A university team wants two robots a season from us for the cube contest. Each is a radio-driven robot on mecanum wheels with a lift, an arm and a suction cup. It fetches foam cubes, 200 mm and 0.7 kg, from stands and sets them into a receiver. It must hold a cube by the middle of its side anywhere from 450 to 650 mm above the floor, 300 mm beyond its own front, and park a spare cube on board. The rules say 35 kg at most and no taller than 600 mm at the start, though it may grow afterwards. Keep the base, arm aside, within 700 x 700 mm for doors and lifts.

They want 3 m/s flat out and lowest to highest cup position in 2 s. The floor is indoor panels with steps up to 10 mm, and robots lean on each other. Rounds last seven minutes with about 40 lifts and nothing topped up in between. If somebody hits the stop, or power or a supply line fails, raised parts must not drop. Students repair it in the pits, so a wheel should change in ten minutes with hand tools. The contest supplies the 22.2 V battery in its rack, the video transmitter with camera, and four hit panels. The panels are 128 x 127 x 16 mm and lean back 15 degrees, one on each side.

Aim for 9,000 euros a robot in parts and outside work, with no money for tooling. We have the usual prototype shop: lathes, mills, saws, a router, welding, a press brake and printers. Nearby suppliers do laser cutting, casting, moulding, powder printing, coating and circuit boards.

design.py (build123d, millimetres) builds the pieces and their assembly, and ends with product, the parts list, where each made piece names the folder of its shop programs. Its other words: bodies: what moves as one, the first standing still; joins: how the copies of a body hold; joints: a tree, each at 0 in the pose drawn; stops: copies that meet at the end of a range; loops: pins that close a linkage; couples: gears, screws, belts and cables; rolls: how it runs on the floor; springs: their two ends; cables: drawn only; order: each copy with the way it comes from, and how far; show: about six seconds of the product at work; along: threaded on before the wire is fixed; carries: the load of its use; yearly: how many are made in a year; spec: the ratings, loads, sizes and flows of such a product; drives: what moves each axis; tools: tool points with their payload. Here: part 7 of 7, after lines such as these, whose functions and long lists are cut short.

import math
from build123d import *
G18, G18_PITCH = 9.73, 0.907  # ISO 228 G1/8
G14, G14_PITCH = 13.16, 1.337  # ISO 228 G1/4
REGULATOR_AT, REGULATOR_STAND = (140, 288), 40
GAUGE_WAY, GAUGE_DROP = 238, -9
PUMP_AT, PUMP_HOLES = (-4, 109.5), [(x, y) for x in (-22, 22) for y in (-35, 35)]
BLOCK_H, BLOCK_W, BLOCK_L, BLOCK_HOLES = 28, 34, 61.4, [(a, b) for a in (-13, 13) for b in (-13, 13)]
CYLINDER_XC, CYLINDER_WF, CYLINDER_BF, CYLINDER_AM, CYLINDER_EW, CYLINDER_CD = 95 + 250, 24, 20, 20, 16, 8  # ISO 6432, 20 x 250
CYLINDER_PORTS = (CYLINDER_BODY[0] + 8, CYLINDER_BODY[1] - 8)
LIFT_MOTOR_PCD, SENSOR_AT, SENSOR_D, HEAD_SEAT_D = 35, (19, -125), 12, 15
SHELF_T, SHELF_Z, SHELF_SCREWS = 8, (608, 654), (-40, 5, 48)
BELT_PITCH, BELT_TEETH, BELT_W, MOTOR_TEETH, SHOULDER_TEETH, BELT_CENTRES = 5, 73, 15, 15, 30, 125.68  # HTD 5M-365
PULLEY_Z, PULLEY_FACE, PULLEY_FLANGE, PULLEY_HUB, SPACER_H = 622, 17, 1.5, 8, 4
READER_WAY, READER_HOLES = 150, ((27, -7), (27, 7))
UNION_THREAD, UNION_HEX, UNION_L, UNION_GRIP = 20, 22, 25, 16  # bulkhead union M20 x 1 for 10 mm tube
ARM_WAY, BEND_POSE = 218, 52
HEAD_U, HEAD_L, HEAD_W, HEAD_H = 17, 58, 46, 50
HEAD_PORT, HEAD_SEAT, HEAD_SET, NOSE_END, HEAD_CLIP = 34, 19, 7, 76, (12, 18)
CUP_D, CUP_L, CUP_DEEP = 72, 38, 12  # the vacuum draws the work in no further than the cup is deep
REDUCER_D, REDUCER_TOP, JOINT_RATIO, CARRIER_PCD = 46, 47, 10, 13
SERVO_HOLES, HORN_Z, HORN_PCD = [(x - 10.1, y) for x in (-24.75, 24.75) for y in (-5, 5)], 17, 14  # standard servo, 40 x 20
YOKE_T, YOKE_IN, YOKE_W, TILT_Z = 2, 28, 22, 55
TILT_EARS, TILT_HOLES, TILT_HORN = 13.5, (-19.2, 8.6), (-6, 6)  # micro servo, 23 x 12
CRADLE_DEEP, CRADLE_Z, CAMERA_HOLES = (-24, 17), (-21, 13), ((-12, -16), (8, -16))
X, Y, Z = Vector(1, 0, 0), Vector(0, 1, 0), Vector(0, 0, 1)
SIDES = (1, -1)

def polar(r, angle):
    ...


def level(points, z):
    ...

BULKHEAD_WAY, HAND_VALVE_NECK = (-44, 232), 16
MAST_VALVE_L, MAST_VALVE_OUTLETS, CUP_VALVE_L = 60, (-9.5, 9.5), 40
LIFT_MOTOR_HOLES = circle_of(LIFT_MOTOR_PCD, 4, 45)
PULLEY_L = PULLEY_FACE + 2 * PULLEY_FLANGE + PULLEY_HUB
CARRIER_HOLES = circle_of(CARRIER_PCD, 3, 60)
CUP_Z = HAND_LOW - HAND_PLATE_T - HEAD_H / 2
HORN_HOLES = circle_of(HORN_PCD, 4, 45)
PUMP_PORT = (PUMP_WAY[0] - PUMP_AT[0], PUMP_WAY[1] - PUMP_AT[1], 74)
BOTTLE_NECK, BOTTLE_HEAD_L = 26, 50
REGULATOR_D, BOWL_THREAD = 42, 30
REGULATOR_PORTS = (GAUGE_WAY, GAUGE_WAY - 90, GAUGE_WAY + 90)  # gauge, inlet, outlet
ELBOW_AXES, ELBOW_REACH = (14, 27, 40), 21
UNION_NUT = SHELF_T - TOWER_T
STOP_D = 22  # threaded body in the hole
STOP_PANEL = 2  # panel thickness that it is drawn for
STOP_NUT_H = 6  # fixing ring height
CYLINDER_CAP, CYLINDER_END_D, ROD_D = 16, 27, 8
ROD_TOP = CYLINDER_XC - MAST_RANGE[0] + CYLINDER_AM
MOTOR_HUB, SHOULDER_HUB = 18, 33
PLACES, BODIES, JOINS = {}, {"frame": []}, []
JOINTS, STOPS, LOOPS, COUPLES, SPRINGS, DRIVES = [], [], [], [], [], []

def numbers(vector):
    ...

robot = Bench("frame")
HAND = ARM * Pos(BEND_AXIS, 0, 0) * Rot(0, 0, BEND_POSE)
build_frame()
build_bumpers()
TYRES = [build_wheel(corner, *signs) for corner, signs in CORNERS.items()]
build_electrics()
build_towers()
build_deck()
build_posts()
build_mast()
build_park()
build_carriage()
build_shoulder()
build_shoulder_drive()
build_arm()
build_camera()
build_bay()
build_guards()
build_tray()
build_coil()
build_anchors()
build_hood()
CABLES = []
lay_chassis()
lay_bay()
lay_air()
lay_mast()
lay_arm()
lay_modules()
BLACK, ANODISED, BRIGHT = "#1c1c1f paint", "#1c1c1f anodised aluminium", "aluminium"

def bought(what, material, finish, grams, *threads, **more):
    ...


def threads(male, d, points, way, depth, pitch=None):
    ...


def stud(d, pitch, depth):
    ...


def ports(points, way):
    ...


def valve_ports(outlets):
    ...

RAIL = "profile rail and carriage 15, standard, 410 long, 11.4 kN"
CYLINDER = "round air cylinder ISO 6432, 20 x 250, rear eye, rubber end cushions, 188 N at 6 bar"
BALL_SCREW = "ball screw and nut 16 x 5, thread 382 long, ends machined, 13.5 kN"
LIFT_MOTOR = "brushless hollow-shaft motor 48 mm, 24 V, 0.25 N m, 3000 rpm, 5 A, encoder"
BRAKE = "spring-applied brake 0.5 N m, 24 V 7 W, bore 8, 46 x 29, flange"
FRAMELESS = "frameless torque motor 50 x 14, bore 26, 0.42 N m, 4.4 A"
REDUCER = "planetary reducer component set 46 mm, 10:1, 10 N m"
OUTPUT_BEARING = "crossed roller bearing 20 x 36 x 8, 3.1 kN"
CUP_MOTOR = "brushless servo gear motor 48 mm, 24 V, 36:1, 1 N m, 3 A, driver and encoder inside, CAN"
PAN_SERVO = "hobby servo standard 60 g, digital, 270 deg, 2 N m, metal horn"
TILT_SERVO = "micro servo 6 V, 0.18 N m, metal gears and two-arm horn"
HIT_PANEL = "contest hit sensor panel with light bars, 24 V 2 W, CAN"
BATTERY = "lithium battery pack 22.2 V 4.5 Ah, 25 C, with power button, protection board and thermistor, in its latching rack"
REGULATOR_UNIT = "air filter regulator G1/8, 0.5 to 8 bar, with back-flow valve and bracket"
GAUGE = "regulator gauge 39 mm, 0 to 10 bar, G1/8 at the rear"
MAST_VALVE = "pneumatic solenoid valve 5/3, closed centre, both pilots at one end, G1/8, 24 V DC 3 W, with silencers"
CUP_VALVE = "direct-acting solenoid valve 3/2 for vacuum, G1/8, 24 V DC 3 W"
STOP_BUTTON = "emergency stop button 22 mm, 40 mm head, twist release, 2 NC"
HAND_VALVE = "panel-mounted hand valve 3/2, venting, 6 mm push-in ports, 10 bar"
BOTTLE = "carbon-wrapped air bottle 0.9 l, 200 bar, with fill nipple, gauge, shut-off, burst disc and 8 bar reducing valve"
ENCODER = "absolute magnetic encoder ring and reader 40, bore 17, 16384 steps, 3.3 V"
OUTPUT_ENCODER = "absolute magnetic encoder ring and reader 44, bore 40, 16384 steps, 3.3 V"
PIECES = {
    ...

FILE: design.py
    "Hit panel": bought(HIT_PANEL, "PC", "#26262a plastic", 190),
    "Light bar": bought(HIT_PANEL, "PC", "white plastic", 3),
    "Speed controller": bought("brushless speed controller 24 V 20 A, CAN, limit switch input", "aluminium", "#3a3a3e paint", 35),
    "Controller": bought("robot controller with gyro, radio receiver, two CAN buses, eight 24 V outputs, six inputs and 6 V servo outputs, 24 V 5 W", "ABS", "#2a2a2e plastic", 55),
    "Mast sensor": bought("laser distance sensor 20 to 500 mm, 24 V 1 W, CAN in and out", "ABS", "#2a2a2e plastic", 14),
    "Brake resistor": bought("aluminium-clad wirewound resistor 0.5 ohm, for 100 W on a plate and 2500 J in a pulse", "aluminium", ANODISED, 110),
    "Battery rack": bought(BATTERY, "PC", "#19191b plastic", 130),
    "Battery": bought(BATTERY, "PC", "#3c3c40 plastic", 600),
    "Vacuum pump": bought("diaphragm vacuum pump 24 V 24 W, -80 kPa, 15 l/min, G1/8 ports, with check valve and silencer, on rubber mounts", "aluminium", "#2a2a2e paint", 400, threads(False, 4, level(PUMP_HOLES, 0), Z, 8), ports([PUMP_PORT], -Z)),
    "Air bottle": bought(BOTTLE, "aluminium", "#141416 plastic", 720),
    "Bottle head": bought(BOTTLE, "aluminium", ANODISED, 120, ports([(0, 0, BOTTLE_HEAD_L)], -Z)),
    "Regulator": bought(REGULATOR_UNIT, "aluminium", "#38383c paint", 170, threads(False, BOWL_THREAD, [(0, 0, -26)], Z, 7, 1.5), threads(False, 4, [(x, REGULATOR_STAND, 0) for x in (-12, 12)], -Y, 6),
                        *[ports([(*polar(REGULATOR_D / 2, angle), GAUGE_DROP)], polar(-1, angle)) for angle in REGULATOR_PORTS]),
    "Regulator ring": bought(REGULATOR_UNIT, "acetal (POM)", "#d02820 plastic", 4),
    "Filter bowl": bought(REGULATOR_UNIT, "PC", "#a99c92 plastic", 25, threads(True, BOWL_THREAD, [(0, 0, -26)], Z, 6, 1.5)),
    "Gauge": bought(GAUGE, "steel", BLACK, 68, stud(G18, G18_PITCH, 8)),
    "Gauge dial": bought(GAUGE, "aluminium", "white paint", 2),
    "Mast valve": bought(MAST_VALVE, "aluminium", BRIGHT, 66, valve_ports(MAST_VALVE_OUTLETS)),
    "Mast valve coil": bought(MAST_VALVE, "PA6", "black plastic", 55),
    "Cup valve": bought(CUP_VALVE, "aluminium", BLACK, 48, valve_ports((0,))),
    "Cup valve coil": bought(CUP_VALVE, "PA6", "black plastic", 55),
    "Push-in elbow": bought("push-in elbow G1/8, 6 mm tube, swivelling, 10 bar", "PBT", "#23285e plastic", 13, stud(G18, G18_PITCH, 6)),
    "Triple elbow": bought("push-in triple elbow G1/8, three 6 mm tubes, swivelling, 10 bar", "PBT", "#23285e plastic", 26, stud(G18, G18_PITCH, 6)),
    "Push-in fitting": bought("push-in pneumatic fitting G1/8, 6 mm tube, straight, 10 bar", "brass", "#23285e plastic", 14, stud(G18, G18_PITCH, 6)),
    "Bleed valve": bought("push-in check valve G1/8, 6 mm tube, straight, free from tube to thread, opens at 0.05 bar, 10 bar", "brass", "#23285e plastic", 20, stud(G18, G18_PITCH, 6)),
    "Port throttle": bought("one-way flow control valve G1/8, 6 mm tube, elbow, meter-out, with locking needle, 10 bar", "PBT", "black plastic", 18, stud(G18, G18_PITCH, 6)),
    "Cup elbow": bought("push-in elbow G1/4 female, 6 mm tube, 10 bar", "PBT", "#23285e plastic", 22, threads(False, G14, [(0, 0, 0)], Z, 10, G14_PITCH)),
    "Screw plug": bought("screw plug G1/8 with seal", "steel", "blackened steel", 6, stud(G18, G18_PITCH, 6)),
    "Vacuum sensor": bought("pressure sensor -1 to 0 bar, G1/8, 24 V", "steel", BLACK, 30, stud(G18, G18_PITCH, 6)),
    "Hose union": bought("push-in reducing bulkhead union M20 x 1, 10 mm tube to 6 mm", "brass", "blackened steel", 46, threads(True, UNION_THREAD, [(0, 0, 0)], Z, SHELF_T, 1)),
    "Union nut": bought("panel nut M20 x 1", "brass", "blackened steel", 8, threads(False, UNION_THREAD, [(0, 0, 0)], Z, UNION_NUT, 1)),
    "Coiled hose": bought("spiral hose, polyurethane, 10 x 7, 11 turns", "polyurethane", "#0c0c0e plastic", 102, flexible=True),
    "Stop button": bought(STOP_BUTTON, "PA6", "black plastic", 14, threads(True, STOP_D, [(0, 0, -0.5)], -Z, 12.5, 1.5)),
    "Stop head": bought(STOP_BUTTON, "PA6", "red plastic", 14),
    "Stop nut": bought(STOP_BUTTON, "PA6", "grey plastic", 4, threads(False, STOP_D, [(0, 0, -STOP_PANEL)], -Z, STOP_NUT_H, 1.5)),
    "Stop contacts": bought(STOP_BUTTON, "PA6", "grey plastic", 28),
    "Hand valve": bought(HAND_VALVE, "PBT", "black plastic", 34, threads(True, HAND_VALVE_NECK, [(0, 0, 0.5)], Z, 8.5, 1)),
    "Valve handle": bought(HAND_VALVE, "acetal (POM)", "#d02820 plastic", 4),
    "Valve nut": bought("panel nut M16 x 1", "PA6", "black plastic", 1.5, threads(False, HAND_VALVE_NECK, [(0, 0, 0)], Z, 4, 1)),
    "Status light": bought("self-adhesive status light bar 90 mm, 24 V 1 W", "PC", "#6f9a86 plastic", 8),
    "Deck cup": bought("vacuum suction cup 84 mm, flat, silicone, G1/4 male", "silicone", "#f2f0e8 plastic", 55, stud(G14, G14_PITCH, 11)),
    "Arm cup": bought("vacuum suction cup 72 mm, 12 deep, without bellows, silicone, G1/4 male", "silicone", "#f2f0e8 plastic", 90, stud(G14, G14_PITCH, 7)),
    "Rail": bought(RAIL, "bearing steel", "ground steel", 595),
    "Rail block": bought(RAIL, "bearing steel", "ground steel", 170, threads(False, 4, level(BLOCK_HOLES, BLOCK_H), -Z, 5)),
    "Block caps": bought(RAIL, "acetal (POM)", "#17834f plastic", 10),
    "Cylinder barrel": bought(CYLINDER, "stainless steel", BLACK, 170, ports([(CYLINDER_END_D / 2, 0, CYLINDER_PORTS[0])], -X)),
    "Cylinder head": bought(CYLINDER, "aluminium", BRIGHT, 40, ports([(CYLINDER_END_D / 2, 0, CYLINDER_PORTS[1])], -X)),
    "Cylinder rod": bought(CYLINDER, "stainless steel", "chrome", 145, threads(True, ROD_D, [(0, 0, ROD_TOP)], -Z, CYLINDER_AM)),
    "Ball screw": bought(BALL_SCREW, "bearing steel", "bright steel", 600, threads(True, 12, [(0, 0, -26)], Z, 10, 1)),
    "Ball nut": bought(BALL_SCREW, "bearing steel", "grey steel", 220),
    "Lift motor": bought(LIFT_MOTOR, "aluminium", "#2a2a2e paint", 200, threads(False, 3, level(LIFT_MOTOR_HOLES, 0), Z, 6)),
    "Lift rotor": bought(LIFT_MOTOR, "steel", "steel", 18),
    "Brake": bought(BRAKE, "mild steel S235", BLACK, 195),
    "Brake disc": bought(BRAKE, "steel", "blackened steel", 13),
    "Home sensor": bought("inductive proximity sensor M12 x 1, 24 V, 6 mm, quasi-flush", "brass", "blackened steel", 25, threads(True, SENSOR_D, [(0, 0, 5)], Z, 45, 1)),

    "Motor pulley": bought("timing pulley HTD 5M, 15 teeth, 15 mm belt, steel, bore 10 with a flat at the hub end", "steel", "steel", 58, threads(False, 4, [(MOTOR_HUB / 2, 0, PULLEY_L - PULLEY_HUB / 2)], -X, 4)),
    "Shoulder pulley": bought("timing pulley HTD 5M, 30 teeth, 15 mm belt, bore 17, cross-drilled", "aluminium 6061", BRIGHT, 85, *[threads(False, 4, [(side * (SHOULDER_HUB / 2 - 0.5), 0, PULLEY_L - PULLEY_HUB / 2)], -side * X, 7.5) for side in SIDES]),
    "Belt": bought(f"timing belt round-tooth {BELT_PITCH} mm, {BELT_W} wide, endless, {BELT_PITCH * BELT_TEETH} long, {BELT_TEETH} teeth", "rubber", "black rubber", 20, flexible=True),
    "Encoder ring": bought(ENCODER, "steel", "steel", 30),
    "Encoder reader": bought(ENCODER, "PA6", "black plastic", 5, threads(False, 3, level(READER_HOLES, 0), Z, 5.4)),
    "Stator": bought(FRAMELESS, "laminated silicon steel", "steel", 69),
    "Windings": bought(FRAMELESS, "copper", "copper", 43),
    "Rotor": bought(FRAMELESS, "steel ring with neodymium magnets", "nickel", 49),
    "Ring gear": bought(REDUCER, "steel", "grey steel", 32),
    "Planet carrier": bought(REDUCER, "steel", "steel", 42, threads(False, 3, level(CARRIER_HOLES, REDUCER_TOP), -Z, 4)),
    "Sun gear": bought(REDUCER, "steel", "steel", 2),
    "Output bearing outer": bought(OUTPUT_BEARING, "bearing steel", "ground steel", 24),
    "Output bearing inner": bought(OUTPUT_BEARING, "bearing steel", "ground steel", 16),
    "Joint driver": bought("round servo driver board 47 mm, 24 V 15 A, on-axis magnetic encoder, input for an output encoder, CAN", "FR4", "green plastic", 14),
    "Output scale": bought(OUTPUT_ENCODER, "steel", "steel", 3),
    "Output reader": bought(OUTPUT_ENCODER, "FR4", "black plastic", 0.5),
    "Stop pin": bought("hardened dowel pin 3 m6 x 12, steel, ISO 8734", "hardened steel", "ground steel", 0.7),
    "Joint plug": bought("keyed plug XT30 (2+2), 15 A", "PA6", "#dcb860 plastic", 2),
    "Cup motor": bought(CUP_MOTOR, "aluminium", "#1c1c1f paint", 175),
    "Cup motor shaft": bought(CUP_MOTOR, "steel", "steel", 6),
    "Pan servo": bought(PAN_SERVO, "PA6-GF30", "black plastic", 32),
    "Pan servo middle": bought(PAN_SERVO, "aluminium", "#1478a8 paint", 27),
    "Pan horn": bought(PAN_SERVO, "aluminium", BRIGHT, 4, threads(False, 3, level(HORN_HOLES, HORN_Z), -Z, 3)),
    "Tilt servo": bought(TILT_SERVO, "PA6-GF30", "black plastic", 12.7),
    "Tilt horn": bought(TILT_SERVO, "aluminium", BRIGHT, 1, threads(False, 2, [(0, y, YOKE_IN - TILT_EARS) for y in TILT_HORN], -Z, 3)),
    "Camera": bought("contest video transmitter with camera, 24 V 10 W", "aluminium", "#2a2a2e paint", 95, threads(False, 3, level(CAMERA_HOLES, 0), Z, 6)),
}

OVER_DECK_CUP = {"shoulder": 204, "elbow": -8}

product = {
    "name": "Mecanum base lift arm robot",
    "yearly": 2,
    "pieces": PIECES,
    "bodies": BODIES,
    "joins": JOINS,
    "joints": JOINTS,
    "stops": STOPS,
    "loops": LOOPS,
    "couples": COUPLES,
    "springs": SPRINGS,
    "drives": DRIVES,
    "cables": CABLES,
    "order": robot.steps,
    "rolls": {"along": [1, 0, 0], "wheels": TYRES},  # the wheels also drive it sideways and turn it on the spot
    "tools": [{"on": "Arm cup-1", "at": numbers((HAND * Pos(HEAD_U + NOSE_END + CUP_L, 0, CUP_Z)).position), "payload_kg": 0.7}],
    "carries": [{"on": ["Deck cup-1"], "newtons": 7}],
    "show": [
        {"move": {"roll": 300, "shoulder": 42, "elbow": 10, "bend": BEND_POSE, "pan": -33, "tilt": 20}, "seconds": 1.1},
        {"move": {"forearm roll": 90, "bend": BEND_POSE + 90, "lift": 40, "mast": -60}, "seconds": 0.9},
        {"move": {"lift": -45}, "seconds": 0.6},
        {"move": {"lift": -10, "mast": 20, "cup roll": 90, "tilt": 0}, "seconds": 0.6},
        {"move": {"lift": 50, **OVER_DECK_CUP, "pan": -200}, "seconds": 1.3},
        {"move": {"lift": 2}, "seconds": 0.5},
        {"move": {"lift": 0, "mast": 0, "shoulder": 0, "elbow": 0, "forearm roll": 0, "bend": 0, "cup roll": 0, "pan": 0, "roll": 0}, "seconds": 1.4},
    ],
    "spec": {
        "grams": 29000,
        "volts": 22.2,
        "size": [None, None, 855],
        "flows": [{"of": "air", "bar": 0.8, "in": numbers((HAND * Pos(HEAD_U + NOSE_END + 10, 0, CUP_Z)).position), "out": numbers((PLACES["Push-in elbow"][-1] * Pos(12, 0, ELBOW_AXES[0])).position), "bore": 2}],  # 0.8 bar below the atmosphere, through the rotary union
    },
}
